A firm rents out drone soccer sets to schools and clubs. It needs a small radio-controlled quadcopter fixed inside a protective ball, which beginners can fly into walls, goal hoops and each other all day in a sports hall. The ball has to keep the propellers off walls and floor, and players must see at a glance which way the craft faces. After a tumble it should right itself without anyone walking onto the pitch.

Hirers bring units back knocked about. The firm's staff repair them at a bench with hand tools, and want to replace only what is broken. Packs are swapped between sets, through the closed ball.

The firm already owns its packs: four-cell lithium polymer, 14.8 V, 850 mAh, about 100 g, 58 to 62 x 31 x 30 mm, with an XT30 plug that takes 30 A in bursts. Its transmitters work at 2.4 GHz. The craft must meet the rules of the 20 cm class. It is a middle-priced product: cost matters, but a cheap unit that spends its time in repair earns nothing.

| Need | Target or limit |
|---|---|
| Yearly volume | 2,000 |
| Ball | 200 mm nominal; 220 mm at most over everything (class rule) |
| Take-off mass with pack | 290 g; 300 g at most (class rule) |
| Full thrust | at least 3 times the weight |
| Flight on one pack | at least 4 minutes of play |
| Knocks | 3 m/s on any side, then fit to play on |
| Pack change | no tools, ball closed |
| Repair of ball and propellers | one broken piece at a time, no glue or solder |
| Righting | from any resting position, by remote control |

The designer's answer:

**What a knock at 3 m/s asks**

Thrust is the small load. If 290 g stops within 7 mm, the mean force is 0.29 x 3² / (2 x 0.007) = 186 N, so I design for 190 N on one corner of the ball, or 38 N on each of five in a flat landing. That is about 650 m/s². The 100 g pack then pulls with 65 N, a 13 g motor and propeller with 8 N, and the board stack, taken at 25 g with its leads, with 16 N. A spring's force peaks at twice its mean, so 190 N holds only where the ball gives about 14 mm; for stiffer sides these loads, and the plate's stress, must be worked out again before release.

**Four rotors in a 200 mm ball**

| Propeller | Result |
|---|---|
| **2.5 inch** | 69 % of the 3 inch disc area, so about 1.2 times the ideal hover power; with motors 55 mm from the centre, 9 mm to the cage |
| 3 inch | fits, but with 3 mm to the cage, which about 50 N beside a rotor closes |
| 3.5 inch | with 2 mm between blades it reaches 109 mm from the centre; even a 220 mm ball has only about 104 mm inside |

Neighbouring motors stand 77.8 mm apart and the blades pass each other by about 14 mm. The nearest piece of cage is 41 mm from a motor's axis and the blades reach 31.7 mm, which leaves 9 mm. That is still too little in a knock at 3 m/s, as the check against the brief shows.

The blades belong near the equator, where the ball is widest. A frame plate at mid-height would lift them to about 18 mm above the centre, where the inside radius is 93.7 mm instead of 95.4 mm, and take almost 2 mm from the gap. I put the plate's underside 20.5 mm below the centre, where five level cage bars can hold it.

**A cage that is repaired in pieces**

| Cage | Why it wins or loses |
|---|---|
| Two half shells | two large mouldings; one broken bar scraps half the cage |
| Rods and corner nodes | 90 rods and 60 nodes to join |
| **Twelve five-legged modules** | one mould, 30 joints; a broken bar costs one module |

Each module surrounds a five-sided opening 50.8 mm across. The pack's end measures 43 mm over its corners, so it passes endways. The twelfth module is moulded in blue and marks the tail.

Bars are about 5.4 mm wide and 4.6 mm deep, hollowed from inside to 1.3 mm walls. PC-ABS is tough and stays stiff. Moist nylon is less than half as stiff and would let the cage into the blades sooner.

A screw through a 5.5 mm leg would leave 1.65 mm beside its hole. Instead, two identical leg ends hook together and a nylon sleeve snaps over them. The hooks carry the pull; the sleeve stops them from parting sideways.

**The plate and its five grips**

The plate is an X with braces to five points on the cage. It is 2.5 mm carbon laminate with fibres in four directions. Thrust hardly loads it: 2.4 N x 39 mm on a 7.5 x 2.5 mm arm gives 12 MPa. A landing, with the pack pulling at the middle, is estimated at 290 MPa against a strength of about 400, still to be tested.

Aluminium 7075-T6 bends where laminate splits at its edges, which would suit rented units, but it weighs 32 g against 18 g, and the craft does not have those 14 g to spend. So the laminate's cut edges are sealed with thin epoxy, and the plate is to be drop-tested for split edges.

Each plate tip stops 0.3 mm short of its bar, so the plate backs the bar against a blow. A nylon hairpin clamp wraps the bar, and one M2 screw closes it on the tip.

**What each rotor needs and gets**

| Per rotor | Needed | Available |
|---|---|---|
| Lift in hover | 0.73 N | 2.4 N at 47,400 rpm (estimate) |
| Torque at that speed | 0.017 N m | 0.018 rated, 0.027 peak |
| Current, at 2.2 mN m per A | 7.7 A | 8 A rated, 12 A peak |

The 1404 motors drive directly, with no gears. They weigh 9.9 g each; the 1505 motors that 3 inch propellers need weigh 12.6 g. Two 2 x 5 x 2.5 mm ball bearings carry each shaft, and a clip under the lower one passes the lift into the foot. Four motors at 7.7 A would draw about 31 A, so the processor must hold the sum to the plug's 30 A. The motors run both ways, which righting needs.

**Pack, board and leads**

The pack hangs under a tray on four 10 mm posts. The tray is 63 x 33 mm inside, for packs up to 62 x 31 mm, and a hook-and-loop strap holds the pack.

One board carries the flight controller and all four speed controllers. It floats on silicone grommets under a cover. Motor leads run along the arms to holes outside the cover, so one motor can be resoldered without lifting the board. The 16 AWG battery leads are tied to the rear left arm, and the tie takes the pull on the plug. A 30 A fuse sits in the red one at the plug, under glue-lined heat-shrink. The 2.4 GHz receiver is taped and tied under the front right arm; the firm has still to say which protocol its transmitters use. A bar of 16 LEDs sits at the tail.

**Materials and processes at 2,000 a year**

| Piece | Count | Material | Process | What it asks |
|---|---|---|---|---|
| Cage module | 12 | PC-ABS | injection moulding | 1° draft, ribs on the inside |
| Joint sleeve | 30 | PA6 | injection moulding | draft both ways from the middle |
| Cage clamp | 5 | PA6 | injection moulding | a side pin for the screw hole |
| Battery tray | 1 | PA6 | injection moulding | all features open downward |
| Light carrier | 1 | PA6 | injection moulding | wall drafted 1° |
| Frame plate | 1 | carbon laminate | routed, edges sealed | rounded inside corners |
| Board cover | 1 | PVC | routed sheet | flat |
| Control board | 1 | FR4 | etched and reflowed | parts on both faces |

At 24,000 modules, 60,000 sleeves and 10,000 clamps a year, moulds are plainly right. For the tray and carrier they only just pay. Motors, propellers, receiver, strap, LED strip, plugs and fasteners are bought.

**Building it from the plate outward**

1. Motors, stack screws and posts go on the plate.
2. The board is seated, the motor leads are soldered, and the cover goes on.
3. Leads, receiver, tray, strap and propellers follow, then the light bar.
4. The lower ring goes on tail first. Each module takes its clamp on the bench, slides onto a plate tip, turns 7° to hook any neighbour already in place, is sleeved to it, and is screwed fast.
5. The bottom module, upper ring and top module turn in by 4°. Sleeves close each joint as it forms.

For repair, a module is freed by taking off its five sleeves and turning it. One in the lower ring also needs its clamp screw out.

**Check against the brief**

| Target | Verdict |
|---|---|
| 2,000 a year, middle price | processes suit the volume; not costed: moulds, bought parts and assembly must be priced |
| 200 mm, 220 mm at most | met: 203 mm over the sleeves |
| 290 g, 300 g at most | **290 g missed by 6 g**, class rule not yet shown: cage 82, motors 40, plate 18, tray and fittings 31, electronics 16, propellers 4, leads and fuse about 5, pack 100 = 296 g |
| Thrust 3 times weight | 4 x 2.33 N at 30 A / 2.90 N = 3.2; to be tested |
| 4 minutes | 80 % of 0.85 Ah at an estimated 9.7 A gives 4.2 minutes; to be tested |
| 3 m/s on any side | **missed on a bar and beside a rotor**: see below |
| Propellers off walls and floor | at rest the blades reach 87 mm from the centre, inside the cage's 95 mm; **missed in a 3 m/s knock beside a rotor** |
| Facing seen at a glance | blue module and LEDs at the tail; to be tried at playing distance |
| Play all day | not shown: wear of motors and cage joints must be tested over many packs and knocks |
| Pack change | the pack passes the openings; handling to be tried |
| Piecewise repair | no glue or solder; changing a lower module or a propeller in a closed ball is to be tried |
| Righting | motors reverse; to be tested with the control software |

The mass has little room. With an aluminium plate, 1505 motors and 3 inch propellers it would be 322 g, outside the class. By these estimates the craft is in class only with a pack of up to 104 g. The firm's weigh about 100 g, so they and a built craft must be weighed before release. The 6 g above the target raise the knock loads by 2 %. To reach 290 g, those 6 g, plus whatever stronger bars and the guard for the pack's leads add, must come out of tray and fittings.

The cage works as a spring. About 145 N beside a rotor closes the 9 mm gap to the blades. A hit at 2.1 m/s is enough for that; at 3 m/s the cage would move about 13 mm. A 3 m/s hit on one bar flattens the ball by an estimated 18 mm and brings the bar to yield. Modules and propellers stay the wearing parts, but the bars must be strengthened and the gap to the blades widened, within the 290 g, until a drop test at 3 m/s on any side leaves the craft fit to play on. A larger ball is heavier. The 14 mm between neighbouring blades lets the motors move inward by the missing 4 mm, but the receiver, ties and leads on the arms must then be laid out afresh.

Three more points need watching:

- The hooked joint has little margin when the blow lands on a sleeve, so it is drop-tested first.
- The board relies on the propellers' wash, which passes just outside its edge. At full load in still air its parts would pass 125 °C, so a sensor beside the switches makes the processor ease the motor current from 100 °C and cut it at 115 °C. The board's temperature must still be measured.
- There is no switch; unplugging the pack isolates the craft. The transmitter disarms the motors before a hand goes in. A crushed lead could set the pack on fire, which is why the red lead has its fuse at the plug. The fuse does not guard the pack's own leads, so a guard against crushing them must be added.

The stronger bars, the rest of the blade gap, the guard for the pack's leads and the last 6 g are not in the model that follows yet. Please hold back its release until they are settled.

design.py (build123d, millimetres) builds the pieces and their assembly, and ends with product, the parts list, where each made piece names the folder of its shop programs. Its other words: bodies: what moves as one, the first standing still; joins: how the copies of a body hold; joints: a tree, each at 0 in the pose drawn; flexible: thin and springy; cables: drawn only; order: each copy with the way it comes from, and how far; show: about six seconds of the product at work; in_place: wound, tied or threaded where it sits; yearly: how many are made in a year; spec: the ratings, loads, sizes and flows of such a product; drives: what moves each axis; tools: tool points with their payload; balances: it walks, flies, swims or balances. Part 1 of 2:

FILE: design.py
import functools
import math

from build123d import *

# Craft coordinates: origin at the ball's centre, X to its right, Y to its nose, Z up in flight.


def sin(degrees):
    return math.sin(math.radians(degrees))


def cos(degrees):
    return math.cos(math.radians(degrees))


def tan(degrees):
    return math.tan(math.radians(degrees))


UP = (Align.CENTER, Align.CENTER, Align.MIN)
DOWN = (Align.CENTER, Align.CENTER, Align.MAX)
DRAFT = 1
FINE_DRAFT = 0.5
M2, M2_PITCH, M2_CLEAR = 2, 0.4, 2.2
LEAD_IN = 0.3  # chamfer where one piece enters another

# Cage: twelve modules on the faces of a dodecahedron
BALL_R = 100
RING_TILT = math.degrees(math.atan(2))  # between the axes of two neighbours
LEG_SLOPE = RING_TILT / 2
BAR_DEPTH = 4.6
BAR_EDGE_R = 2.3
WINDOW, WINDOW_R = 25.4, 14  # axis to a bar's inner side; corner radius
RING, FLARE_R = 30.8, 18  # axis to a bar's outer side; radius into the legs
LEG_W = 5.5
OUTLINE_Z = 92  # height at which the outline has these sizes
CAGE_WALL, CAGE_RIB, POCKET_R = 1.3, 1.2, 1
POCKET_END, WEB_RIB_AT, BAR_RIB_AT = 42.5, 33.5, 9.5
BAR_ROOT_R, WEB_ROOT_R = CAGE_WALL / 2, 0.5  # where ribs and studs meet the walls; less in the narrow pockets of the corners
STUD_D, STUD_IN, STUD_PROUD = 2.2, 1.6, 0.5  # pads for the ejector pins
TIP_W, TIP_TOP, TIP_FOOT, TIP_R = 5.5, 100.2, 95.8, 1.5  # the sleeve's seat
TIP_BLEND, TIP_SINK = 4.5, 1.3  # the seat runs out into the leg over this length, and ends this much lower
TIP_CORE_AT, TIP_CORE_D, TIP_CORE_ROOF = 45, 2.8, 2  # keeps the leg's root from sinking
LAP, HOOK, LAP_PLAY, TIP_CHAMFER = 3.2, 0.6, 0.1, 0.6  # hooked lap of two leg ends
HOOK_R, NECK_R = 0.4, 0.5  # inside corners at the hook and at the neck's root
SCARF, SCARF_AT = 25, 2  # from this far off the lap's middle each neck widens toward its root, and each head narrows to suit
LEDGE, LEDGE_LEAN = 1.5, 35  # each leg's tongue lies on a ledge of the other, which takes a blow from outside
LEDGE_Z = (TIP_TOP + TIP_FOOT) / 2
BAYONET, RING_BAYONET = 4, 7  # degrees that a module is turned to hook its legs; more in the lower ring, which comes in level
SLEEVE_L, SLEEVE_WALL, SLEEVE_LIP = 13, 1, 0.7
LIP_T = 0.7  # thinner than the wall, which leaves the lap its depth and the blades their room
SLEEVE_GRIP, LIP_PLAY = 0.15, 0.15  # each side is sprung against the legs; the lips drop in with play
SEAT_L = SLEEVE_L / 2 + 0.2

# Frame plate
PLATE_T, PLATE_LOW = 2.5, -20.5
PLATE_TOP = PLATE_LOW + PLATE_T
MOTOR_REACH = 55  # half of the 110 mm diagonal; the blades pass each other by 14 and the cage by 9
MOTOR_XY = MOTOR_REACH * cos(45)
ARMS = {"front right": 45, "front left": 135, "rear left": 225, "rear right": 315}
ARM_W, BRACE_W, TAIL_BRACE_W, NOSE_BRACE_SET = 7.5, 5, 6.4, 4
PAD_D, PAD_RELIEF = 20, 5
MOTOR_PCD = 12  # motor foot: 4 x M2 on a 12 mm circle
STACK = 25.5  # flight controller: M2 on a 25.5 mm square, turned 45 degrees
STACK_R = STACK * cos(45)
STACK_HOLES = [(STACK_R * cos(a), STACK_R * sin(a)) for a in range(0, 360, 90)]
HUB_EDGE, EAR_W, CORNER_R = 3.5, 6.4, 1.5
POST_X, POST_FRONT, POST_REAR = 11, 26, -21.5
POSTS = [(side * POST_X, y) for y in (POST_FRONT, POST_REAR) for side in (1, -1)]
CLAMP_R = 88.5
CLAMP_ANGLES = [90 + 72 * k for k in range(5)]
TIP_IN, TIP_OUT, FRAME_TIP_W = 5.5, 4.8, 8  # each tip ends just short of its cage bar, and backs it
PEG_AT, PEG_HOLE = 10.5, 2  # along each tail brace from its clamp screw: takes a peg of the light carrier

# Cage clamp
CLAMP_W, CLAMP_WALL, CLAMP_TAB, CLAMP_REACH, CLAMP_NOSE_R = 9.4, 1.1, 1.5, 7, 3
MOUTH_L, MOUTH_UP, MOUTH_DOWN = 4, 1.7, 0.7  # ramps in both tabs, which open the mouth to the bar's width
JAW_ROOT, JAW_R = 2.6, 0.6  # from here the upper jaw rises straight to the bar's top, so that the bar has no throat to pass
CLAMP_GRIP = 0.15  # each jaw is drawn this far into the bar
NUT_AF, NUT_H, PLAIN_NUT_H, NUT_RIDGE = 4, 2.2, 1.6, 1.2

# Motor: 1404 outrunner, nine slots and twelve magnets
MOTOR_D, MOTOR_H, FOOT_T = 18, 11.5, 2.5
STATOR_D, STATOR_H, STATOR_Z, SLOTS, POLES = 14, 4, 4.3, 9, 12
AIR_GAP, MAGNET_T, COIL_END = 0.12, 1, 1.2
BEARING_D, BEARING_W, BEARING_Z = 5, 2.5, (0.9, 6)  # 2 x 5 x 2.5
TUBE_D, SHAFT_D, STUB_D, STUB_L = 6.4, 2, 1.5, 4.5
TUBE_H = BEARING_Z[1] + BEARING_W
BELL_LOW, BELL_LID, BELL_HUB_D = 2.9, 1.5, 8
PROP_SCREWS = 5  # propeller seat: 1.5 mm stub between two M2 holes 5 mm apart

# Propeller: 2.5 x 2.5 inch, three blades. Rows: radius, width in plan, sweep, thickness
PROP_PITCH, PROP_HUB_D, PROP_HUB_H, BLADE_RISE = 63.5, 9.6, 5.5, 4.8
BLADE = [(3.6, 4.6, 0, 1.7), (8, 8.2, 0.2, 1.3), (13, 9.4, 0.3, 1), (18, 9.8, 0.3, 0.9), (23.5, 8.9, 0, 0.7), (28.5, 7.2, -0.2, 0.6), (30.7, 6, -0.2, 0.5), (31.6, 4.2, 0, 0.4)]
SPIN = {"front right": 1, "front left": -1, "rear left": 1, "rear right": -1}  # 1: anticlockwise from above
BLADE_ANGLE = {"front right": 101, "front left": 33, "rear left": 83, "rear right": 119}

# Board stack; in the board's own axes +X points along the front right arm
BOARD_W, BOARD_R, BOARD_T, BOARD_HOLE = 42, 12, 1.6, 3
GROMMET_D, GROMMET_LOW, GROMMET_TOP, SPACER_H = 4.5, 1.5, 2, 2
GROMMET_SQUEEZE = 0.3  # of each flange, set by the lock nuts
BOARD_GAP = PLAIN_NUT_H + GROMMET_LOW  # a plain nut clamps each stack screw to the plate
BOARD_LOW = PLATE_TOP + BOARD_GAP
BOARD_TOP = BOARD_LOW + BOARD_T
PHASE_PITCH, PHASE_PAD_AT, PHASE_SET, PHASE_HOLE = 4, 19.4, 2.8, 0.9  # motor leads are soldered from above, into holes outside the cover
PHASE_SIDE = {"front right": -1, "front left": 1, "rear left": -1, "rear right": -1}  # of each edge's middle, away from its socket
SOCKETS = {"receiver": (0, 6.8, 4), "light": (270, 6.3, 3), "video": (90, -6.8, 4)}  # edge, place along it, poles
SOCKET_D, SOCKET_H, SOCKET_IN = 4.3, 2.9, 1.5  # JST SH, 1 mm pitch
# Three corners of the board are drawn out; what they carry is placed in the craft's axes
BOARD_LOBES = {0: (28.3, 12), 180: (31, 11), 270: (29, 18)}  # direction: reach, width
BATTERY_AT, BATTERY_HOLE = [(-5.6, -25.7), (-0.2, -26.2)], 2.5  # plus, minus, at the tail
AUX_PADS_AT = [(4.2, -27.1), (6, -27.1)]
USB_W, USB_D, USB_H, USB_AT = 8.9, 7.3, 3.2, 29  # USB Type-C receptacle; its mouth faces right, between two motors
CAP_D, CAP_L, CAP_AT, CAP_LEGS, CAP_HOLE = 8, 12, -26.5, 3.5, 0.8  # stands under the left corner
COVER_W, COVER_T = 36, 1
COVER_LOW = BOARD_TOP + GROMMET_TOP + SPACER_H

# Battery tray, for a 4S 850 mAh pack of 58 to 62 x 31 x 30
POST_D, POST_L = 3.6, 10
TRAY_TOP = PLATE_LOW - POST_L
TRAY_W, TRAY_REAR, TRAY_FRONT, TRAY_R = 36, -30, 36, 3
TRAY_FLOOR, TRAY_WALL, TRAY_SIDE, TRAY_ROOT_R = 1.8, 1.5, 7, 0.5
TONGUE_H, TONGUE_ROOT, TONGUE_TIP = 16, 23, 7
SPINE_W = 6.4
TRAY_SLOTS = [(SPINE_W / 2, 15.9, -12.5, 14, 2.5), (2.9, 8, 20.4, 31.2, 2), (13.7, 15.9, 20.6, 31.2, 1),
              (SPINE_W / 2, 7.9, -25, -15.5, 2), (13.9, 15.9, -25, -15.5, 0.9)]  # x from, to; y from, to; radius
TRAY_HOLE, TRAY_HOLE_AT = 1.8, (9, 17.3)
LOOP_W, LOOP_L, LOOP_BAR = 13, 5.2, 1.1
SUNK_D = 3.8
PACK_GRAMS, PACK_H = 100, 30
PACK_MIDDLE = (0, (TRAY_FRONT + TRAY_REAR) / 2, TRAY_TOP - TRAY_FLOOR - PACK_H / 2)
STRAP_W, STRAP_T, STRAP_Y = 12.5, 1.1, 3
STRAP_LEFT, STRAP_LOW, STRAP_END = -23, -13.5, -5
BUCKLE_X, BUCKLE_Z, BUCKLE_L, BUCKLE_WIRE = 33, -4.5, 6, 1.5

# Light bar
BAND_R, BAND_Y, BAND_SPAN = 110, -75, 32.5  # the wall's outer face: radius, place at the tail, degrees to each side
BAND_T, BAND_H, FLANGE_W, FLANGE_T = 1.6, 9.5, 2.8, 1.4
LUG_IN, LUG_OUT, LUG_W, LUG_EAR, SPARE_HOLE_AT = 8.5, 3.4, 9.6, 6, 7.6
CARRIER_TOP = PLATE_LOW - CLAMP_TAB
PEG_D, PEG_BOSS_D = PEG_HOLE + 0.1, 3.6  # two pegs place it and hold it on the plate until the clamp screws are in
STRIP_W, STRIP_T, LEDS, LED_W, LED_H = 7, 0.4, 16, 3.5, 1.4

# Receiver, plugs and leads; places on an arm are along it and across it
RX_L, RX_W, RX_H, RX_AT, RX_SET, RX_PAD_T = 17, 12, 4.5, 40, 1.5, 1
AERIAL_D, AERIAL_TIP = 1.2, (68, 50, -22)
XT30_W, XT30_T, XT30_L, XT30_RIM, XT30_PINS = 10.2, 5.2, 12, 1.5, (2.5, -2.5)  # XT30: pins 5 mm apart
SHRINK_D, SHRINK_L = 3.6, 5  # heat-shrink sleeves over its solder cups
FUSE_W, FUSE_L = 3.9, 15  # a 10 x 3 x 3 fuse on the red cup, with its own heat-shrink
XT30_AT, XT30_LEAN = (-47.5, -35.5, -49), 27
PHASE_D, POWER_D, SIGNAL_D = 1.2, 2.4, 0.8
TAPE_AT, TAPE_W, TAPE_T, TIE_AT, TIE_W, TIE_T = 38, 10, 0.2, 35.5, 2.5, 1
TIE_HEAD = (4.7, 5, 3.6)
RX_TIE_AT = 34.5

LIE_ANGLE, CENTRE_H = -100.8, 95.07
POSE = Pos(0, 0, CENTRE_H) * Rot(LIE_ANGLE, 0, 0)


def ball(radius, mode):
    Sphere(radius, rotation=(90, 0, 0), mode=mode)


def star(grow, reach):
    """A module's outline seen along its axis: a pentagon that flares into five legs."""
    half = LEG_W / 2 + grow
    root = (RING + grow - half * sin(36)) / cos(36)
    leg = [(root, -half), (reach, -half), (reach, half), (root, half)]
    with BuildSketch() as outline:
        Polygon(*[Vector(p).rotate(Axis.Z, 72 * k) for k in range(5) for p in leg], align=None)
        fillet([v for v in outline.vertices() if Vector(v).length < reach - 1], FLARE_R - grow)
    return outline.sketch


def window(grow):
    with BuildSketch() as outline:
        RegularPolygon(WINDOW + grow, 5, major_radius=False)
        fillet(outline.vertices(), WINDOW_R + grow)
    return outline.sketch


def web(inset, edge_r):
    """The drafted, round-edged web of a module, from the ball's face downward."""
    low, reach = 78, 52
    with BuildPart() as body:
        extrude(Plane.XY.offset(low) * star((OUTLINE_Z - low) * tan(DRAFT) - inset, reach), BALL_R - low, taper=DRAFT)
        extrude(Plane.XY.offset(BALL_R) * window((BALL_R - OUTLINE_Z) * tan(DRAFT) + inset), low - BALL_R - 1, taper=DRAFT, mode=Mode.SUBTRACT)
        ball(BALL_R - inset, Mode.INTERSECT)
        crown = body.faces().filter_by(GeomType.SPHERE)[0]
        fillet([e for e in crown.edges() if math.hypot(e.center().X, e.center().Y) < reach - 0.5], edge_r)
    return body.part


JOINTS = [Rot(0, 0, 72 * k) * Rot(0, LEG_SLOPE, 0) for k in range(5)]  # X along the leg, Z out of the ball
SHOULDER = Plane((-SEAT_L, 0, BALL_R - BAR_DEPTH - 0.3), x_dir=(0, 1, 0), z_dir=(cos(LEG_SLOPE + DRAFT), 0, sin(LEG_SLOPE + DRAFT)))  # leans with the mould's pull


def tip_section(width=TIP_W, foot=TIP_FOOT, top=TIP_TOP, radius=TIP_R):
    with BuildSketch() as section:
        with Locations((0, (top + foot) / 2)):
            Trapezoid(width, top - foot, 90 - DRAFT)
        fillet(section.vertices().group_by(Axis.Y)[-1], radius)
    return section.sketch


@functools.cache
def leg_tip():
    """The end of a leg: half of a hooked and scarfed lap, the same on every leg. Its tongue lies on the other leg's ledge."""
    p, low, end = LAP_PLAY, TIP_FOOT - 0.1, LAP + LEDGE
    root, back = [(-x, HOOK + p - (x - SCARF_AT) * tan(SCARF)) for x in (LAP + p, end + p)]  # where the scarf meets the shoulder, and the ledge's back
    seat = Plane.YZ.offset(-SLEEVE_L / 2)
    with BuildPart() as tip:
        loft([seat * tip_section(), seat.offset(-TIP_BLEND) * tip_section(TIP_W - 0.4, top=TIP_TOP - TIP_SINK, radius=BAR_EDGE_R)], ruled=True)
        extrude(seat * tip_section(), SLEEVE_L / 2 + end - p)
        with BuildSketch(Plane.XY.offset(low)) as gap:
            Polygon((-LAP - p, -TIP_W), (end, -TIP_W), (end, -HOOK + p + (end - SCARF_AT) * tan(SCARF)), (SCARF_AT, -HOOK + p), (p, -HOOK + p),
                    (p, HOOK + p), (-SCARF_AT, HOOK + p), root, align=None)
            for corner, radius in (((p, HOOK + p), HOOK_R), ((p, -HOOK + p), HOOK_R - 2 * p), (root, NECK_R)):
                fillet(gap.vertices().sort_by_distance((*corner, 0))[0], radius)
        extrude(amount=BAR_DEPTH, taper=-DRAFT, mode=Mode.SUBTRACT)
        with BuildSketch(Plane.XY.offset(LEDGE_Z - p / 2)) as ledge:
            Polygon((-end - p, -TIP_W), (-HOOK_R, -TIP_W), (-HOOK_R, HOOK + p), (-SCARF_AT, HOOK + p), back, align=None)
            offset(amount=(LEDGE_Z - p / 2 - low) * tan(DRAFT), kind=Kind.INTERSECTION)
            fillet(ledge.vertices().sort_by_distance((*back, 0))[0], NECK_R)
        extrude(amount=BAR_DEPTH, dir=(-tan(LEDGE_LEAN), tan(DRAFT), 1), mode=Mode.SUBTRACT)
        with BuildSketch(Plane.XZ):  # under the tongue
            with Locations((LAP - p, LEDGE_Z + p / 2)):
                RectangleRounded(2 * LEDGE, BAR_DEPTH, 3 * p, align=(Align.MIN, Align.MAX))
        extrude(amount=TIP_W, both=True, mode=Mode.SUBTRACT)
        split(bisect_by=Plane((end - p, 0, TIP_TOP), z_dir=(cos(LEG_SLOPE), 0, sin(LEG_SLOPE))).offset(-TIP_CHAMFER), keep=Keep.BOTTOM)
    return tip.part


@functools.cache
def module_skin():
    """A module before it is hollowed, with its sides drawn on into the ball."""
    with BuildPart() as skin:
        add(web(0, BAR_EDGE_R))
        with Locations(*[joint * SHOULDER.location for joint in JOINTS]):
            Box(3 * LEG_W, 30, 15, align=UP, mode=Mode.SUBTRACT)
        add([joint * leg_tip() for joint in JOINTS])
    return skin.part


STUD_LOW = math.sqrt((BALL_R - BAR_DEPTH) ** 2 - (RING - STUD_IN) ** 2 - BAR_RIB_AT ** 2) - STUD_PROUD


def studs(diameter, low, high):
    """Ten drafted posts, between two heights."""
    radii = [diameter / 2 + (z - STUD_LOW - STUD_PROUD - BAR_DEPTH) * tan(DRAFT) for z in (low, high)]
    with BuildPart() as cones:
        with PolarLocations(RING - STUD_IN, 5, start_angle=36):
            with Locations((0, BAR_RIB_AT, low), (0, -BAR_RIB_AT, low)):
                Cone(*radii, high - low, align=UP)
    return cones.part


def creases(pocket):
    """The edges of a pocket at which two faces meet at an angle, other than those of its mouth."""
    found, mouth = [], pocket.faces().sort_by(Axis.Z)[0].edges()
    for edge in pocket.edges():
        normals = [face.normal_at(edge @ 0.5) for face in pocket.faces() if edge in face.edges()]
        if edge not in mouth and normals[0].get_angle(normals[-1]) > 10:
            found.append(edge)
    return found


@functools.cache
def module_pockets():
    """The hollows in the inner face, between a spine and a cross rib at each corner and two ribs in each bar. All their corners are round."""
    top, depth = BALL_R, 23
    thick = CAGE_RIB + 2 * (top - OUTLINE_Z) * tan(FINE_DRAFT)
    with BuildPart() as roots:
        with Locations((0, 0, top - depth)):
            with PolarLocations(TIP_CORE_AT, 5):
                Cone(TIP_CORE_D / 2, TIP_CORE_D / 2 - depth * tan(DRAFT), depth, align=UP)
        ball(BALL_R - TIP_CORE_ROOF, Mode.INTERSECT)
    with BuildPart() as hollows:
        add(web(CAGE_WALL, POCKET_R))
        with BuildSketch(Plane.XY.offset(top)) as ribs:
            with PolarLocations(WEB_RIB_AT, 5):
                Rectangle(2 * (POCKET_END - WEB_RIB_AT) + 1, thick)
                Rectangle(thick, 18)
            with PolarLocations(POCKET_END + 6, 5):
                Rectangle(12, 12)
            with PolarLocations((WINDOW + RING) / 2, 5, start_angle=36):
                with Locations((0, BAR_RIB_AT), (0, -BAR_RIB_AT)):
                    Rectangle(RING - WINDOW + 0.6, thick)
        extrude(ribs.sketch, -depth, taper=FINE_DRAFT, mode=Mode.SUBTRACT)
        add(studs(STUD_D, top - depth, top), mode=Mode.SUBTRACT)
        add(roots.part)

    def rounded(reach, angle, radius):
        pocket = min(hollows.solids(), key=lambda solid: math.hypot(solid.center().X - reach * cos(angle), solid.center().Y - reach * sin(angle)))
        return pocket.fillet(radius, creases(pocket))

    corner = [rounded(reach, 5, WEB_ROOT_R) for reach in (RING, (WEB_RIB_AT + POCKET_END) / 2)]  # on one side of the spine
    fifth = [*corner, *(pocket.mirror(Plane.XZ) for pocket in corner), rounded(WINDOW, 36, BAR_ROOT_R), rounded(TIP_CORE_AT, 0, BAR_ROOT_R)]
    with BuildPart() as pockets:
        with PolarLocations(0, 5):
            add(fifth)
    return pockets.part


@functools.cache
def module_blank():
    """A module with its inner face and the ejector pads on it, without its pockets."""
    with BuildPart() as blank:
        add(module_skin())
        ball(BALL_R - BAR_DEPTH, Mode.SUBTRACT)
        add(studs(STUD_D - 0.1, STUD_LOW, STUD_LOW + BAR_DEPTH / 2))
    return blank.part


@functools.cache
def make_cage_module():
    """Built about the ball's centre, with its axis along Z and one leg toward +X."""
    with BuildPart() as module:
        add(module_blank())
        add(module_pockets(), mode=Mode.SUBTRACT)
    return module.part


def make_joint_sleeve():
    """Snaps over a lap from outside and keeps its hooks closed; the lips lie behind the legs. Drawn unsprung."""
    half, foot, wall = TIP_W / 2 - SLEEVE_GRIP, TIP_FOOT - LIP_PLAY, SLEEVE_WALL
    with BuildPart() as sleeve:
        with BuildSketch(Plane.YZ) as section:
            add(tip_section(2 * (half + wall), foot - LIP_T, TIP_TOP + wall, TIP_R + wall))
            fillet(section.vertices().group_by(Axis.Y)[0], wall / 2)
        extrude(amount=SLEEVE_L / 2, both=True, taper=FINE_DRAFT)
        with BuildSketch(Plane.YZ):
            add(tip_section(2 * half, foot))
            mouth = [(half - SLEEVE_LIP, foot + 1), (half - SLEEVE_LIP, foot - 0.3), (half - 0.1, foot - LIP_T - 0.2)]  # with a lead-in
            Polygon(*[(-x, y) for x, y in mouth], *mouth[::-1], align=None)
        extrude(amount=SLEEVE_L / 2, both=True, taper=-FINE_DRAFT, mode=Mode.SUBTRACT)
    return sleeve.part


def bar(a, b, width):
    """A round-ended strip of the frame from a to b."""
    a, b = Vector(a), Vector(b)
    with Locations((a + b) / 2):
        SlotCenterToCenter((b - a).length, width, rotation=math.degrees(math.atan2(b.Y - a.Y, b.X - a.X)))


def clamp_point(angle):
    return CLAMP_R * cos(angle), CLAMP_R * sin(angle)


MOTOR_PLACES = {name: (MOTOR_REACH * cos(a), MOTOR_REACH * sin(a)) for name, a in ARMS.items()}
FOOT_HOLES = [(MOTOR_PCD / 2 * cos(a), MOTOR_PCD / 2 * sin(a)) for a in range(0, 360, 90)]
MOTOR_HOLES = [(x + u, y + v) for x, y in MOTOR_PLACES.values() for u, v in FOOT_HOLES]
PLATE_HOLES = MOTOR_HOLES + STACK_HOLES + [clamp_point(a) for a in CLAMP_ANGLES]  # entered from below, by a chamfer
TAIL_BRACES = [(Vector(clamp_point(90 - side * 144)), Vector(side * MOTOR_XY, -MOTOR_XY)) for side in (1, -1)]
PEGS = [tuple(tip + (motor - tip).normalized() * PEG_AT)[:2] for tip, motor in TAIL_BRACES]


def inside_corners(face):
    """The sharp corners at which an outline turns inward."""
    found = []
    for corner in face.vertices():
        at = Vector(corner)
        ways = [(e.position_at(0.02 if (e @ 0 - at).length < 1e-4 else 0.98) - at).normalized() for e in face.edges() if min((e @ k - at).length for k in (0, 1)) < 1e-4]
        if (ways[0] + ways[1]).length > 0.15 and not face.is_inside(at + (ways[0] + ways[1]).normalized() * 0.05):
            found.append(corner)
    return found


@functools.cache
def frame_outline():
    with BuildSketch() as outline:
        RectangleRounded(STACK + 2 * HUB_EDGE, STACK + 2 * HUB_EDGE, HUB_EDGE, rotation=45)
        for place in MOTOR_PLACES.values():
            bar((0, 0), place, ARM_W)
        with Locations(*MOTOR_PLACES.values()):
            Circle(PAD_D / 2)
        for side in (1, -1):
            bar((side * MOTOR_XY, MOTOR_XY + NOSE_BRACE_SET), (0, CLAMP_R - 2), BRACE_W)
            bar((side * MOTOR_XY, MOTOR_XY), clamp_point(90 - side * 72), BRACE_W)
            for y in (POST_FRONT, POST_REAR):  # an ear for each post, webbed to its arm
                foot = math.copysign(POST_X + 1, y)
                bar((side * POST_X, y), (side * POST_X, foot), EAR_W)
            bar((side * POST_X, POST_REAR), (-side * POST_REAR - side * 4, POST_REAR + 4), EAR_W)
        for tip, motor in TAIL_BRACES:
            bar(motor, tip, TAIL_BRACE_W)
        with PolarLocations(CLAMP_R + (TIP_OUT - TIP_IN) / 2, 5, start_angle=CLAMP_ANGLES[0]):
            RectangleRounded(TIP_IN + TIP_OUT, FRAME_TIP_W, 0.8)
        fillet(inside_corners(outline.face()), CORNER_R)
    return outline.sketch


def make_frame_plate():
    with BuildPart() as plate:
        extrude(frame_outline(), PLATE_T)
        for holes, size in ((PLATE_HOLES, M2_CLEAR), (PEGS, PEG_HOLE)):
            with Locations(*[Pos(hole) * Rot(180, 0, 0) for hole in holes]):
                CounterSinkHole(size / 2, size / 2 + LEAD_IN, PLATE_T, 90)
        with Locations(*POSTS):  # no chamfer: a post's whole end bears here
            Cylinder(M2_CLEAR / 2, PLATE_T, align=UP, mode=Mode.SUBTRACT)
        with Locations(*MOTOR_PLACES.values()):  # room for the shaft's clip
            Cylinder(PAD_RELIEF / 2, PLATE_T, align=UP, mode=Mode.SUBTRACT)
    return plate.part


def bar_section():
    """The upper bar of a lower ring module, cut at its middle and narrowed by the jaws' grip, seen from the clamp's screw at the plate's underside."""
    corners = []
    for across, way, radius in ((WINDOW, -1, BALL_R + 0.04), (RING, 1, BALL_R + 0.04), (RING, 1, BALL_R - BAR_DEPTH), (WINDOW, -1, BALL_R - BAR_DEPTH)):
        high = math.sqrt(radius ** 2 - across ** 2)
        across -= way * (CLAMP_GRIP + (high - OUTLINE_Z) * tan(DRAFT))
        corners.append((high * sin(RING_TILT) + across * cos(RING_TILT) - CLAMP_R, across * sin(RING_TILT) - high * cos(RING_TILT) - PLATE_LOW))
    with BuildSketch() as section:
        Polygon(*corners, align=None)
        fillet(section.vertices().sort_by(Axis.X)[2:], BAR_EDGE_R)
    return section.sketch


def tangent_line(a, ra, b, rb):
    """A point and the direction of the line that touches two circles on the right of the way from a to b."""
    way = (b - a).normalized().rotate(Axis.Z, math.degrees(math.asin((ra - rb) / (b - a).length)))
    return a + way.rotate(Axis.Z, -90) * ra, way


def clamp_loop(grow):
    """The room in a clamp's loop: taut from the end of the plate's tip, round the bar, to the upper jaw's root."""
    bar_face = bar_section()
    crown = [(e.arc_center, BAR_EDGE_R + grow) for e in bar_face.edges().filter_by(GeomType.CIRCLE).sort_by(Axis.Y)]
    corner = Vector(bar_face.vertices().sort_by(Axis.Y)[-1])
    rounds = [(Vector(TIP_OUT, 0), grow), *crown, (corner + Vector(0.6, -0.8) * JAW_R, JAW_R + grow), (Vector(JAW_ROOT, PLATE_T), grow)]
    sides = [tangent_line(*a, *b) for a, b in zip(rounds, rounds[1:])]
    corners = [p + u * ((q - p).cross(v).Z / u.cross(v).Z) for (p, u), (q, v) in zip(sides, sides[1:])]
    with BuildSketch() as loop:
        Polygon(sides[0][0], *corners, rounds[-1][0] + sides[-1][1].rotate(Axis.Z, -90) * grow, align=None)
        for point, (_, radius) in zip(corners, rounds[1:]):
            fillet(loop.vertices().sort_by_distance(point)[0], radius)
    return loop.sketch


def clamp_section():
    top, ridge, nose = PLATE_T + CLAMP_TAB, NUT_AF / 2 + 0.1, -CLAMP_REACH
    with BuildSketch() as section:
        add(clamp_loop(CLAMP_WALL))
        Polygon((nose, LEAD_IN - CLAMP_TAB), (nose + 2 * LEAD_IN, -CLAMP_TAB), (TIP_OUT + 1, -CLAMP_TAB), (TIP_OUT + 4, 0.9), (TIP_OUT, top + NUT_RIDGE),
                (ridge, top + NUT_RIDGE), (ridge, top), (-ridge, top), (-ridge, top + NUT_RIDGE),  # two ridges hold the nut
                (nose + 1.5, top + NUT_RIDGE), (nose, top + NUT_RIDGE - 0.3), align=None)
        add(clamp_loop(0), mode=Mode.SUBTRACT)
        Polygon((nose, -MOUTH_DOWN), (nose + MOUTH_L, 0), (TIP_OUT, 0), (TIP_OUT, top), (JAW_ROOT / 2, PLATE_T), (nose + MOUTH_L, PLATE_T), (nose, PLATE_T + MOUTH_UP),
                align=None, mode=Mode.SUBTRACT)
    return section.sketch


def make_cage_clamp():
    """A hairpin round a cage bar; its screw draws both tabs onto the plate's tip, and so the jaws onto the bar. X points out of the ball."""
    with BuildPart() as clamp:
        extrude(Plane.XZ * clamp_section(), CLAMP_W / 2)
        draft(clamp.faces().filter_by(Axis.Y, reverse=True), Plane.XZ, FINE_DRAFT)
        mirror(about=Plane.XZ)
        with BuildSketch():
            with Locations((-CLAMP_REACH - 0.1, 0)):
                RectangleRounded(4 * CLAMP_REACH, CLAMP_W + 0.2, CLAMP_NOSE_R, align=(Align.MIN, Align.CENTER))
        extrude(amount=2 * CLAMP_REACH, both=True, mode=Mode.INTERSECT)
        Cylinder(M2_CLEAR / 2, 2 * CLAMP_REACH, mode=Mode.SUBTRACT)
    return clamp.part


def make_battery_tray():
    """Hangs from its top face at z = 0; the pack lies between its walls and two end tongues."""
    length, middle = TRAY_FRONT - TRAY_REAR, (TRAY_FRONT + TRAY_REAR) / 2
    with BuildPart() as tray:
        with BuildSketch():
            with Locations((0, middle)):
                RectangleRounded(TRAY_W, length, TRAY_R)
        extrude(amount=-TONGUE_H, taper=FINE_DRAFT)
        with BuildSketch(Plane.XY.offset(-TONGUE_H)):
            with Locations((0, middle)):
                grow = (TONGUE_H - TRAY_FLOOR) * tan(FINE_DRAFT) - TRAY_WALL
                RectangleRounded(TRAY_W + 2 * grow, length + 2 * grow, TRAY_R + grow)
        extrude(amount=TONGUE_H - TRAY_FLOOR, taper=FINE_DRAFT, mode=Mode.SUBTRACT)
        fillet(tray.edges().group_by(Axis.Z)[-2], TRAY_ROOT_R)
        chamfer(tray.faces().sort_by(Axis.Z)[0].inner_wires()[0].edges(), 2 * LEAD_IN)
        with BuildSketch(Plane.XZ) as cut:
            Polygon((TONGUE_TIP / 2, -TONGUE_H - 0.01), (TRAY_W, -TONGUE_H - 0.01), (TRAY_W, -TRAY_SIDE), (TONGUE_ROOT / 2, -TRAY_SIDE), align=None)
            fillet(cut.vertices().sort_by_distance((TONGUE_ROOT / 2, -TRAY_SIDE))[0], 2)
            mirror(about=Plane.YZ)
        extrude(amount=length, both=True, mode=Mode.SUBTRACT)
        with BuildSketch():  # a loop at the tail, in which a spare plug hangs
            with Locations((0, TRAY_REAR - LOOP_L / 2 + 1)):
                RectangleRounded(LOOP_W, LOOP_L + 2, 2)
            with Locations((0, TRAY_REAR - (LOOP_L - LOOP_BAR) / 2)):
                RectangleRounded(LOOP_W - 2 * LOOP_BAR, LOOP_L - LOOP_BAR, 0.8, mode=Mode.SUBTRACT)
        extrude(amount=-TRAY_FLOOR)
        with BuildSketch():
            for side in (1, -1):
                for x0, x1, y0, y1, radius in TRAY_SLOTS:
                    with Locations((side * (x0 + x1) / 2, (y0 + y1) / 2)):
                        RectangleRounded(x1 - x0, y1 - y0, radius)
                with Locations((side * TRAY_HOLE_AT[0], TRAY_HOLE_AT[1])):
                    Circle(TRAY_HOLE / 2)
        extrude(amount=-TRAY_FLOOR - TRAY_ROOT_R, mode=Mode.SUBTRACT)
        with Locations(*[Pos(x, y, -TRAY_FLOOR) * Rot(180, 0, 0) for x, y in POSTS]):
            CounterSinkHole(M2_CLEAR / 2, SUNK_D / 2, TRAY_FLOOR, 90)
    return tray.part


def band(inner, outer, span):
    """A piece of the light bar's ring between two radii."""
    ends = [[(r * sin(a), BAND_Y + BAND_R - r * cos(a)) for a in (-span, 0, span)] for r in (inner, outer)]
    with BuildSketch() as piece:
        with BuildLine():
            for arc in ends:
                ThreePointArc(*arc)
            Line(ends[0][0], ends[1][0])
            Line(ends[0][2], ends[1][2])
        make_face()
    return piece.sketch


def make_light_carrier():
    """Hangs from z = 0 under the two tail clamps, with its pegs in the tail braces; the strip sticks to the outside of its wall."""
    with BuildPart() as carrier:
        with BuildSketch():
            add(band(BAND_R - BAND_T, BAND_R + FLANGE_W, BAND_SPAN))
            for side in (1, -1):
                with Locations(Rot(0, 0, 270 + side * 36) * Pos(CLAMP_R, 0)):
                    with Locations(((LUG_OUT - LUG_IN) / 2, 0)):
                        RectangleRounded(LUG_IN + LUG_OUT, LUG_W, 2.5)
                    with Locations((-2.6, side * (LUG_W + LUG_EAR - 4) / 2)):
                        RectangleRounded(LUG_IN + 1.3, LUG_EAR + 4, 1.5)
                    Circle(M2_CLEAR / 2, mode=Mode.SUBTRACT)
                    with Locations((-0.6, side * SPARE_HOLE_AT)):
                        Circle(M2_CLEAR / 2, mode=Mode.SUBTRACT)
            with Locations(*PEGS):
                Circle(PEG_BOSS_D / 2 + 0.2)
        extrude(amount=-FLANGE_T)
        with Locations(*PEGS):
            Cone(PEG_BOSS_D / 2, PEG_BOSS_D / 2 - CLAMP_TAB * tan(DRAFT), CLAMP_TAB, align=UP)
            Cylinder(PEG_D / 2, CLAMP_TAB + PLATE_T, align=UP)
        chamfer(carrier.edges().group_by(Axis.Z)[-1], LEAD_IN)
        extrude(Plane.XY.offset(-FLANGE_T) * band(BAND_R - BAND_T, BAND_R, BAND_SPAN), BAND_H - FLANGE_T, dir=(0, 0, -1), taper=DRAFT)
    return carrier.part


def make_board_cover():
    with BuildPart() as cover:
        with BuildSketch():
            RectangleRounded(COVER_W, COVER_W, (COVER_W - STACK) / 2)
            with GridLocations(STACK, STACK, 2, 2):
                Circle(M2_CLEAR / 2, mode=Mode.SUBTRACT)
        extrude(amount=COVER_T)
    return cover.part


def on_board(point):
    """A point in the craft's axes, in the board's own."""
    return tuple(Vector(point).rotate(Axis.Z, -45))[:2]


def phase_across(arm, k):
    """Where lead k (-1, 0, 1) of a motor meets the board's edge, across its arm."""
    return PHASE_SIDE[arm] * PHASE_SET + k * PHASE_PITCH


def board_outline():
    with BuildSketch() as outline:
        RectangleRounded(BOARD_W, BOARD_W, BOARD_R)
        for angle, (reach, width) in BOARD_LOBES.items():
            RectangleRounded(reach, width, 2, rotation=angle - 45, align=(Align.MIN, Align.CENTER))
        fillet(inside_corners(outline.face()), 1)
    return outline.sketch


def make_control_board():
    battery = [on_board(pad) for pad in BATTERY_AT]
    capacitor = [on_board((CAP_AT, side * CAP_LEGS / 2)) for side in (1, -1)]
    phases = [Vector(PHASE_PAD_AT, phase_across(arm, k)).rotate(Axis.Z, angle - 45) for arm, angle in ARMS.items() for k in (-1, 0, 1)]
    with BuildPart() as board:
        extrude(board_outline(), BOARD_T)
        with GridLocations(STACK, STACK, 2, 2):
            Cylinder(BOARD_HOLE / 2, BOARD_T, align=UP, mode=Mode.SUBTRACT)
        for holes, size in ((battery, BATTERY_HOLE), (capacitor, CAP_HOLE), (phases, PHASE_HOLE)):
            with Locations(*holes):
                Cylinder(size / 2, BOARD_T, align=UP, mode=Mode.SUBTRACT)
    return board.part


# Bought: the motor's parts, all about the middle of its foot, with the leads toward -X
FOOT_TAPS = [Vector(p).rotate(Axis.Z, 45) for p in FOOT_HOLES]


def make_motor_base():
    with BuildPart() as base:
        with BuildSketch() as foot:
            Circle(5)
            for tap in FOOT_TAPS:
                bar((0, 0), tap, 4)
            with Locations((-6, 0)):  # the leads leave by this spout
                Rectangle(4, 4.2)
        extrude(amount=FOOT_T)
        Cylinder(TUBE_D / 2, TUBE_H, align=UP)
        Cylinder(BEARING_D / 2 - 0.5, TUBE_H, align=UP, mode=Mode.SUBTRACT)
        Cylinder(BEARING_D / 2, BEARING_Z[0] + BEARING_W, align=UP, mode=Mode.SUBTRACT)
        with Locations((0, 0, BEARING_Z[1])):
            Cylinder(BEARING_D / 2, BEARING_W, align=UP, mode=Mode.SUBTRACT)
        with Locations(*FOOT_TAPS):
            Cylinder(M2 / 2, FOOT_T, align=UP, mode=Mode.SUBTRACT)
        chamfer([e for e in base.edges().filter_by(GeomType.CIRCLE) if abs(e.radius - BEARING_D / 2) < 0.01 and round(e.arc_center.Z, 2) in (0, TUBE_H)], LEAD_IN)
    return base.part


def make_motor_core():
    with BuildPart() as core:
        with BuildSketch(Plane.XY.offset(STATOR_Z)):
            Circle(STATOR_D / 2)
            Circle(STATOR_D / 2 - 0.6, mode=Mode.SUBTRACT)
            with PolarLocations(STATOR_D / 2, SLOTS, start_angle=180 / SLOTS):
                Rectangle(2, 1.1, mode=Mode.SUBTRACT)
            with PolarLocations(5.2, SLOTS):
                Rectangle(3.2, 1.4)
            Circle(TUBE_D / 2 + 0.9)
            Circle(TUBE_D / 2, mode=Mode.SUBTRACT)
        extrude(amount=STATOR_H)
    return core.part


def make_motor_windings():
    with BuildPart() as windings:
        with BuildSketch(*[Plane.YZ.rotated((0, 0, 360 / SLOTS * k)).offset(4.3) for k in range(SLOTS)]):
            with Locations((0, STATOR_Z + STATOR_H / 2)):
                RectangleRounded(2.9, STATOR_H + 2 * COIL_END, 1.2)
                Rectangle(1.4, STATOR_H, mode=Mode.SUBTRACT)
        extrude(amount=1.9)
        with BuildSketch(Plane.XY.offset(STATOR_Z - 0.8)):  # the links from coil to coil
            Circle(5.2)
            Circle(4.6, mode=Mode.SUBTRACT)
        extrude(amount=0.6)
    return windings.part


def make_motor_bearing():
    with BuildPart() as bearing:
        with BuildSketch():
            Circle(BEARING_D / 2)
            Circle(SHAFT_D / 2, mode=Mode.SUBTRACT)
        extrude(amount=BEARING_W)
        for z in (0, BEARING_W - 0.2):  # the shields lie below the rings
            with BuildSketch(Plane.XY.offset(z)):
                Circle(BEARING_D / 2 - 0.4)
                Circle(SHAFT_D / 2 + 0.4, mode=Mode.SUBTRACT)
            extrude(amount=0.2, mode=Mode.SUBTRACT)
    return bearing.part


MAGNET_R = STATOR_D / 2 + AIR_GAP
CLIP_Z, CLIP_T, CLIP_GROOVE = 0.45, 0.4, 1.5


def make_motor_bell():
    """Flux ring, spoked lid and shaft."""
    lid, shaft = MOTOR_H - BELL_LID, SHAFT_D / 2 - 0.02
    with BuildPart() as bell:
        with BuildSketch(Plane.XZ):
            Polygon((0, 0), (shaft - LEAD_IN, 0), (shaft, LEAD_IN), (shaft, CLIP_Z), (CLIP_GROOVE / 2, CLIP_Z), (CLIP_GROOVE / 2, CLIP_Z + CLIP_T), (shaft, CLIP_Z + CLIP_T),
                    (shaft, TUBE_H + 0.03), (shaft + 0.4, TUBE_H + 0.03), (shaft + 0.4, TUBE_H + 0.3), (BELL_HUB_D / 2, TUBE_H + 0.3), (BELL_HUB_D / 2, lid),
                    (MAGNET_R + MAGNET_T, lid), (MAGNET_R + MAGNET_T, BELL_LOW), (MOTOR_D / 2, BELL_LOW), (MOTOR_D / 2, MOTOR_H - 1), (MOTOR_D / 2 - 0.7, MOTOR_H - 0.3),
                    (BELL_HUB_D / 2 + 1, MOTOR_H - 0.3), (BELL_HUB_D / 2, MOTOR_H), (STUB_D / 2, MOTOR_H), (STUB_D / 2, MOTOR_H + STUB_L - LEAD_IN),
                    (STUB_D / 2 - LEAD_IN, MOTOR_H + STUB_L), (0, MOTOR_H + STUB_L), align=None)
        revolve(axis=Axis.Z)
        with BuildSketch(Plane.XY.offset(lid)) as vents:
            Circle(MOTOR_D / 2 - 1.2)
            Circle(BELL_HUB_D / 2 + 1.1, mode=Mode.SUBTRACT)
            with PolarLocations(MOTOR_D / 3, 6):
                Rectangle(MOTOR_D / 3, 1.5, mode=Mode.SUBTRACT)
            fillet(vents.vertices(), 0.8)
        extrude(amount=BELL_LID, mode=Mode.SUBTRACT)
        with Locations((PROP_SCREWS / 2, 0, MOTOR_H), (-PROP_SCREWS / 2, 0, MOTOR_H)):
            Cylinder(M2 / 2, MOTOR_H - TUBE_H - 0.3, align=DOWN, mode=Mode.SUBTRACT)
    return bell.part


def make_motor_magnets():
    with BuildPart() as magnets:
        with BuildSketch(Plane.XY.offset(STATOR_Z - 0.25)):
            Circle(MAGNET_R + MAGNET_T)
            Circle(MAGNET_R, mode=Mode.SUBTRACT)
            with PolarLocations(MAGNET_R, POLES):
                Rectangle(1.5 * MAGNET_T, 0.6, mode=Mode.SUBTRACT)
        extrude(amount=STATOR_H + 0.5)
    return magnets.part


def make_motor_clip():
    with BuildPart() as clip:
        with BuildSketch(Plane.XY.offset(CLIP_Z)):
            Circle(1.9)
            Circle(CLIP_GROOVE / 2, mode=Mode.SUBTRACT)
            Polygon((0, 0), (3, -2), (3, 2), align=None, mode=Mode.SUBTRACT)
        extrude(amount=CLIP_T)
    return clip.part


def make_propeller(spin):
    """Stands on its seat; spin 1 lifts when it turns anticlockwise."""
    sections = []
    for radius, width, sweep, thick in BLADE:
        rise = min(width * PROP_PITCH / (2 * math.pi * radius), BLADE_RISE, 0.8 * width)
        middle = Vector(radius, spin * sweep, PROP_HUB_H / 2 + 0.3 + radius / 40)
        chord = Vector(0, spin * width, rise)
        lift = Vector(0, -spin * rise, width).normalized()
        nose, tail, crown = middle + chord / 2, middle - chord / 2, middle + lift * (0.05 * chord.length)
        sections.append(Face(Wire([Edge.make_three_point_arc(nose, crown + lift * (way * thick / 2), tail) for way in (1, -1)])))
    with BuildPart() as blade:
        loft(sections)
    with BuildPart() as propeller:
        Cylinder(PROP_HUB_D / 2, PROP_HUB_H, align=UP)
        with PolarLocations(0, 3):
            add(blade.part)
        with Locations(Rot(180, 0, 0)):
            CounterSinkHole(STUB_D / 2, STUB_D / 2 + LEAD_IN, PROP_HUB_H, 90)
        with Locations((PROP_SCREWS / 2, 0), (-PROP_SCREWS / 2, 0)):
            Cylinder(M2_CLEAR / 2, PROP_HUB_H, align=UP, mode=Mode.SUBTRACT)
    return propeller.part


def make_screw(length, head):
    """M2; the head bears on z = 0, or lies flush with it."""
    profile = {"cap": [(1.9, 0), (1.9, 1.8), (1.7, 2), (0, 2)], "button": [(1.75, 0), (1.75, 0.35), (1.45, 0.95), (1, 1.3), (0, 1.3)], "sunk": [(SUNK_D / 2, 0), (0, 0)]}[head]
    neck, top = (M2 - SUNK_D) / 2 if head == "sunk" else 0, profile[-1][1]
    with BuildPart() as screw:
        with BuildSketch(Plane.XZ):
            Polygon((0, -length), (M2 / 2 - 0.24, -length), (M2 / 2, 0.24 - length), (M2 / 2, neck), *profile, align=None)
        revolve(axis=Axis.Z)
        with BuildSketch(Plane.XY.offset(top)):
            RegularPolygon(0.75 if head == "cap" else 0.65, 6, major_radius=False)
        extrude(amount=-1.1 if head == "cap" else -0.8, mode=Mode.SUBTRACT)
    return screw.part


def make_nut(locking):
    with BuildPart() as nut:
        with BuildSketch():
            RegularPolygon(NUT_AF / 2, 6, major_radius=False, rotation=30)
        extrude(amount=PLAIN_NUT_H)
        if locking:
            with Locations((0, 0, PLAIN_NUT_H)):
                Cone(1.9, 1.6, NUT_H - PLAIN_NUT_H, align=UP)
        Cylinder(M2 / 2, NUT_H, align=UP, mode=Mode.SUBTRACT)
    return nut.part


def make_tube(outside, bore, length, edge=0.2):
    with BuildPart() as tube:
        Cylinder(outside / 2, length, align=UP)
        Cylinder(bore / 2, length, align=UP, mode=Mode.SUBTRACT)
        chamfer(tube.edges().filter_by(GeomType.CIRCLE).group_by(SortBy.RADIUS)[-1], edge)
    return tube.part


def make_grommet():
    """Drawn unsqueezed, with the board's underside at z = 0."""
    with BuildPart() as grommet:
        with Locations((0, 0, -GROMMET_LOW - GROMMET_SQUEEZE)):
            add(make_tube(GROMMET_D, M2, GROMMET_LOW + BOARD_T + GROMMET_TOP + 2 * GROMMET_SQUEEZE))
        with BuildSketch():
            Circle(GROMMET_D)
            Circle(BOARD_HOLE / 2, mode=Mode.SUBTRACT)
        extrude(amount=BOARD_T, mode=Mode.SUBTRACT)
    return grommet.part


def make_socket(poles):
    """JST SH, side entry: stands on z = 0 with its mouth at x = 0."""
    with BuildPart() as socket:
        Box(SOCKET_D, poles + 2, SOCKET_H, align=(Align.MAX, Align.CENTER, Align.MIN))
        with Locations((0, 0, SOCKET_H / 2)):
            Box(3, poles + 1, 1.9, align=(Align.MAX, Align.CENTER, Align.CENTER), mode=Mode.SUBTRACT)
    return socket.part


PLUG_OUT, PLUG_GRIP = 2, 0.04


def make_plug(poles):
    """JST SH housing, about the middle of its socket's mouth."""
    with BuildPart() as plug:
        Box(3, poles + 1 + PLUG_GRIP, 1.9 + PLUG_GRIP, align=(Align.MAX, Align.CENTER, Align.CENTER))
        Box(PLUG_OUT, poles + 1.8, 2.6, align=(Align.MIN, Align.CENTER, Align.CENTER))
    return plug.part


def make_usb_socket():
    with BuildPart() as socket:
        with BuildSketch(Plane.YZ):
            with Locations((0, USB_H / 2)):
                RectangleRounded(USB_W, USB_H, 1.3)
        extrude(amount=-USB_D)
        with BuildSketch(Plane.YZ):
            with Locations((0, USB_H / 2)):
                RectangleRounded(8.34, 2.56, 1.1)
                Rectangle(6.7, 0.7, mode=Mode.SUBTRACT)
        extrude(amount=-6.2, mode=Mode.SUBTRACT)
    return socket.part


def make_capacitor():
    """Hangs from its bung at z = 0; its legs go up through the board."""
    with BuildPart() as capacitor:
        Cylinder(CAP_D / 2, CAP_L, align=DOWN)
        fillet(capacitor.edges().filter_by(GeomType.CIRCLE), 0.5)
        with GridLocations(0, CAP_LEGS, 1, 2):
            Cylinder(CAP_HOLE / 2 - 0.1, BOARD_T + 0.8, align=UP)
    return capacitor.part


def make_power_plug():
    """XT30 with pins: the leads enter at z = 0 and the mouth opens toward -Z."""
    with BuildPart() as plug:
        with BuildSketch() as body:
            Rectangle(XT30_T, XT30_W)
            fillet(body.vertices().group_by(Axis.Y)[0], 1.6)
        extrude(amount=-XT30_L)
        with BuildSketch(Plane.XY.offset(-XT30_L)) as mouth:
            Rectangle(XT30_T - 1.2, XT30_W - 1.2)
            fillet(mouth.vertices().group_by(Axis.Y)[0], 1.1)
        extrude(amount=6, mode=Mode.SUBTRACT)
        with Locations((XT30_T / 2, 0, -XT30_RIM), (-XT30_T / 2, 0, -XT30_RIM)):  # a grip in each flat, behind the rim
            Box(0.8, XT30_W - 3, 3, align=DOWN, mode=Mode.SUBTRACT)
    return plug.part


def make_power_pin():
    with BuildPart() as pin:
        Cylinder(1, 5, align=DOWN)
        fillet(pin.edges().sort_by(Axis.Z)[0], 0.6)
    return pin.part


def make_fuse():
    """Stands on the plug's red cup at z = 0, drawn with its heat-shrink; the red lead enters its far end."""
    with BuildPart() as fuse:
        with BuildSketch():
            RectangleRounded(FUSE_W, FUSE_W, 0.8)
        extrude(amount=FUSE_L)
    return fuse.part


RX_TOP = PLATE_LOW - TAPE_T - RX_PAD_T
RX_PLACE = Rot(0, 0, ARMS["front right"]) * Pos(RX_AT, RX_SET, RX_TOP)


def make_receiver():
    """Hangs from z = 0, with its socket toward -X and its aerial toward +X."""
    root, tip = Vector(RX_L / 2 - 1, 1.5, -RX_H + 1.3), (RX_PLACE.inverse() * Pos(AERIAL_TIP)).position
    with BuildPart() as receiver:
        Box(RX_L, RX_W, RX_H, align=DOWN)
        fillet(receiver.edges(), 0.7)
        with Locations((-RX_L / 2, 0, -RX_H / 2)):
            Box(3, 5, 1.9, align=(Align.MIN, Align.CENTER, Align.CENTER), mode=Mode.SUBTRACT)
        with BuildSketch(Plane(root, z_dir=tip - root)):
            Circle(AERIAL_D / 2)
        extrude(amount=(tip - root).length)
    return receiver.part


def make_receiver_pad():
    with BuildPart() as pad:
        Box(TAPE_W, ARM_W - 0.5, RX_PAD_T, align=DOWN)
    return pad.part


STRIP_Z = -FLANGE_T - 0.4 - STRIP_W / 2
STRIP_SPAN = BAND_SPAN - 0.3
BAND_AXIS = Axis((0, BAND_Y + BAND_R, 0), (0, 0, 1))

def make_light_strip():
    with BuildPart() as strip:
        with BuildSketch(Plane(BAND_AXIS.position, x_dir=(-sin(STRIP_SPAN), -cos(STRIP_SPAN), 0), z_dir=(-cos(STRIP_SPAN), sin(STRIP_SPAN), 0))):
            with Locations((BAND_R + (STRIP_Z + FLANGE_T) * tan(DRAFT), STRIP_Z)):
                Rectangle(STRIP_T, STRIP_W, rotation=-DRAFT, align=(Align.MIN, Align.CENTER))
        revolve(axis=BAND_AXIS, revolution_arc=2 * STRIP_SPAN)
        with Locations((0, BAND_Y + BAND_R, STRIP_Z)):
            with PolarLocations(BAND_R + STRIP_T / 2, LEDS, 270 - STRIP_SPAN + 2, 2 * STRIP_SPAN - 4, endpoint=True):
                Box(LED_H + STRIP_T / 2, LED_W, LED_W, align=(Align.MIN, Align.CENTER, Align.CENTER))
    return strip.part


def ribbon(points, radii, thick):
    """The edge of a tape that runs through these points."""
    with BuildSketch() as edge:
        with BuildLine() as path:
            FilletPolyline(*points, radius=radii)
            offset(amount=thick / 2, side=Side.BOTH, kind=Kind.INTERSECTION)
        make_face()
    return edge.sketch


BUCKLE_BARS = [(BUCKLE_X - BUCKLE_L / 2 * cos(50), BUCKLE_Z + BUCKLE_L / 2 * sin(50)), (BUCKLE_X + BUCKLE_L / 2 * cos(50), BUCKLE_Z - BUCKLE_L / 2 * sin(50))]


def make_strap():
    """Woven over the tray's sides and under its spine, through its buckle and back onto itself; the loop is as long as the pack needs."""
    over, under, side = STRAP_T / 2, -TRAY_FLOOR - STRAP_T / 2, TRAY_W / 2
    (sewn_x, sewn_z), (turn_x, turn_z) = BUCKLE_BARS
    eye = BUCKLE_WIRE / 2
    run = [(sewn_x - eye - over, sewn_z + 0.4), (side + 6, over), (side - 4, over), (SPINE_W / 2 + 2, under), (-SPINE_W / 2 - 2, under), (4 - side, over),
           (STRAP_LEFT, over), (STRAP_LEFT, STRAP_LOW), (side + 8, STRAP_LOW), (turn_x - eye - over, turn_z - 0.6)]
    tail = [(turn_x + eye + over, turn_z - 0.4), (turn_x + eye - 2, STRAP_LOW - STRAP_T + 0.1), (STRAP_END, STRAP_LOW - STRAP_T + 0.1)]
    with BuildPart() as strap:
        with BuildSketch(Plane.XZ):
            add(ribbon(run, [8, 4, 4, 4, 4, 4.5, 7, 8], STRAP_T))
            add(ribbon(tail, [5], STRAP_T))
            with Locations(*BUCKLE_BARS):
                Circle(eye + STRAP_T + 0.05)
                Circle(eye, mode=Mode.SUBTRACT)
        extrude(amount=STRAP_W / 2, both=True)
        with BuildSketch(Plane.XY.offset(STRAP_LOW - STRAP_T / 2)):  # the round end
            with Locations((STRAP_END + STRAP_W / 2, 0)):
                Rectangle(STRAP_W, STRAP_W + 1, align=(Align.MAX, Align.CENTER))
                Circle(STRAP_W / 2 + 0.05, mode=Mode.SUBTRACT)
        extrude(amount=-2 * STRAP_T, mode=Mode.SUBTRACT)
    return strap.part


def make_buckle():
    with BuildPart() as buckle:
        with BuildLine() as path:
            FilletPolyline(*[(x * BUCKLE_L / 2, y * (STRAP_W / 2 + 1.6)) for x, y in ((1, 1), (-1, 1), (-1, -1), (1, -1))], radius=1.5, close=True)
        with BuildSketch(Plane(path.wire() @ 0, z_dir=path.wire() % 0)):
            Circle(BUCKLE_WIRE / 2)
        sweep(path=path.wire())
    return buckle.part


LEADS_TOP = PLATE_T + PHASE_D + 0.2


def wrap(bundle, thick, width):
    """A band along X round the corners of what it holds, which are given across the arm and up from its underside."""
    with BuildPart() as loop:
        with BuildSketch(Plane.YZ):
            Polygon(*bundle, align=None)
            offset(amount=thick)
            Polygon(*bundle, align=None, mode=Mode.SUBTRACT)
        extrude(amount=width / 2, both=True)
    return loop.part


def make_lead_tape(light_leads=False):
    """Holds a motor's leads on top of its arm and, on one arm, the light's leads underneath."""
    under = [(-1.8, -SIGNAL_D - 0.3), (2.2, -SIGNAL_D - 0.3)] * light_leads
    return wrap([(-ARM_W / 2, 0), *under, (ARM_W / 2, 0), (ARM_W / 2, PLATE_T), (2.8, LEADS_TOP), (-2.8, LEADS_TOP), (-ARM_W / 2, PLATE_T)], TAPE_T, TAPE_W)


def make_cable_tie():
    """Round the rear left arm, its motor's leads and the two power leads that slope down its side; it takes the pull on the plug."""
    side, low, high = ARM_W / 2 + POWER_D + 0.2, -3.4, PLATE_T + 3
    bundle = [(-ARM_W / 2, 0), (side - 3, low), (side - 0.8, low), (side, low + 1), (side, high - 1), (side - 0.8, high), (side - 2, high), (-2.6, LEADS_TOP), (-ARM_W / 2, PLATE_T)]
    slope = math.degrees(math.atan2(low, side - 3 + ARM_W / 2))
    with BuildPart() as tie:
        add(wrap(bundle, TIE_T, TIE_W))
        with Locations(Pos(0, -ARM_W / 2, 0) * Rot(slope, 0, 0) * Pos(0, TIE_HEAD[1] / 2, -TIE_T / 2)):
            Box(*TIE_HEAD, align=DOWN)
    return tie.part


def make_receiver_tie():
    """Round the front right arm, its taped leads and the receiver's inner end."""
    left, right, high, low, arm = RX_SET - RX_W / 2, RX_SET + RX_W / 2, RX_TOP - PLATE_LOW, RX_TOP - PLATE_LOW - RX_H, ARM_W / 2 + TAPE_T
    bundle = [(left, high - 0.4), (left, low + 0.3), (left + 0.3, low), (right - 0.3, low), (right, low + 0.3), (right, high - 0.3),
              (2.95, LEADS_TOP + TAPE_T), (-2.95, LEADS_TOP + TAPE_T), (-arm, PLATE_T + TAPE_T / 2)]
    with BuildPart() as tie:
        add(wrap(bundle, TIE_T, TIE_W))
        with Locations(Pos(0, right + TIE_T / 2, (high + low) / 2) * Rot(-90, 0, 0)):
            Box(*TIE_HEAD, align=UP)
    return tie.part


AUX_W, AUX_T, AUX_L = 5.2, 3.7, 5.8  # hangs by its leads in the tray's loop
AUX_AT = (-LOOP_W / 2 + LOOP_BAR + 0.8 + AUX_W / 2, TRAY_REAR - (LOOP_L - LOOP_BAR) / 2, TRAY_TOP + 1)


def make_spare_plug():
    with BuildPart() as plug:
        Box(AUX_W, AUX_T, AUX_L, align=DOWN)
        with Locations((0, 0, -AUX_L)):
            Box(AUX_W - 1.2, AUX_T - 1.2, 2.5, align=UP, mode=Mode.SUBTRACT)
    return plug.part


# Places in the craft
FLIP = Rot(180, 0, 0)
BOTTOM = Rot(0, 0, 90) * FLIP
LOWER = [Rot(0, 0, a) * Rot(0, 180 - RING_TILT, 0) for a in CLAMP_ANGLES]
UPPER = [Rot(0, 0, a + 180) * Rot(0, RING_TILT, 0) * Rot(0, 0, 180) for a in CLAMP_ANGLES]
TOP = Rot(0, 0, 270)
MODULES = {f"Cage module-{k + 1}": place for k, place in enumerate([BOTTOM, *LOWER, *UPPER[1:], TOP])} | {"Tail module-1": UPPER[0]}


def axis_of(place, way=(0, 0, 1)):
    return (place * Pos(way)).position - place.position


SLEEVES = [(first, second, MODULES[first] * joint) for k, first in enumerate(MODULES) for second in list(MODULES)[k + 1:] for joint in JOINTS
           if axis_of(MODULES[first] * joint).get_angle(axis_of(MODULES[second])) < LEG_SLOPE + 1]
CLAMPS = [Rot(0, 0, a) * Pos(CLAMP_R, 0, PLATE_LOW) for a in CLAMP_ANGLES]
TAIL_CLAMPS = (2, 3)
MOTORS = [Rot(0, 0, a) * Pos(MOTOR_REACH, 0, PLATE_TOP) for a in ARMS.values()]
ROTORS = {name: Pos(*MOTOR_PLACES[name], PLATE_TOP) * Rot(0, 0, BLADE_ANGLE[name]) for name in ARMS}
BOARD = Rot(0, 0, 45) * Pos(0, 0, BOARD_LOW)
MOUTHS = {name: BOARD * Rot(0, 0, edge) * Pos(BOARD_W / 2 - SOCKET_IN, along, BOARD_T) for name, (edge, along, poles) in SOCKETS.items()}
PLUGS = {name: mouth * Pos(0, 0, SOCKET_H / 2) for name, mouth in MOUTHS.items()}
RX_PLUG = RX_PLACE * Pos(-RX_L / 2, 0, -RX_H / 2) * Rot(0, 0, 180)
USB = Pos(USB_AT, 0, BOARD_TOP)
XT30 = Pos(XT30_AT) * Rot(-6, XT30_LEAN, 0)
STRAP = Pos(0, STRAP_Y, TRAY_TOP)
CARRIER = Pos(0, 0, CARRIER_TOP)
TAPES = {name: Rot(0, 0, ARMS[name]) * Pos(TAPE_AT, 0, PLATE_LOW) for name in ARMS}

if __name__ == "__main__":
    module, sleeve, clamp = make_cage_module(), make_joint_sleeve(), make_cage_clamp()
    base, core, windings, bearing = make_motor_base(), make_motor_core(), make_motor_windings(), make_motor_bearing()
    bell, magnets, clip = make_motor_bell(), make_motor_magnets(), make_motor_clip()
    anticlockwise, clockwise = make_propeller(1), make_propeller(-1)
    motor_screw, prop_screw, clamp_screw, stack_screw = (make_screw(length, "cap") for length in (5, 8, 12, 16))
    post_screw, tray_screw, nut, plain_nut = make_screw(6, "button"), make_screw(6, "sunk"), make_nut(True), make_nut(False)
    post, spacer, grommet = make_tube(POST_D, M2, POST_L, 0.1), make_tube(4, M2_CLEAR, SPACER_H), make_grommet()
    socket, plug, pin, tape = make_socket(4), make_plug(4), make_power_pin(), make_lead_tape()
    shrink = make_tube(SHRINK_D, POWER_D + 0.1, SHRINK_L)
    assembly = Compound(children=[
        POSE * Pos(0, 0, PLATE_LOW) * make_frame_plate(),  # Frame plate-1
        *[POSE * place * module for place in list(MODULES.values())[:-1]],  # Cage module
        POSE * MODULES["Tail module-1"] * module,  # Tail module-1
        *[POSE * place * sleeve for _, _, place in SLEEVES],  # Joint sleeve
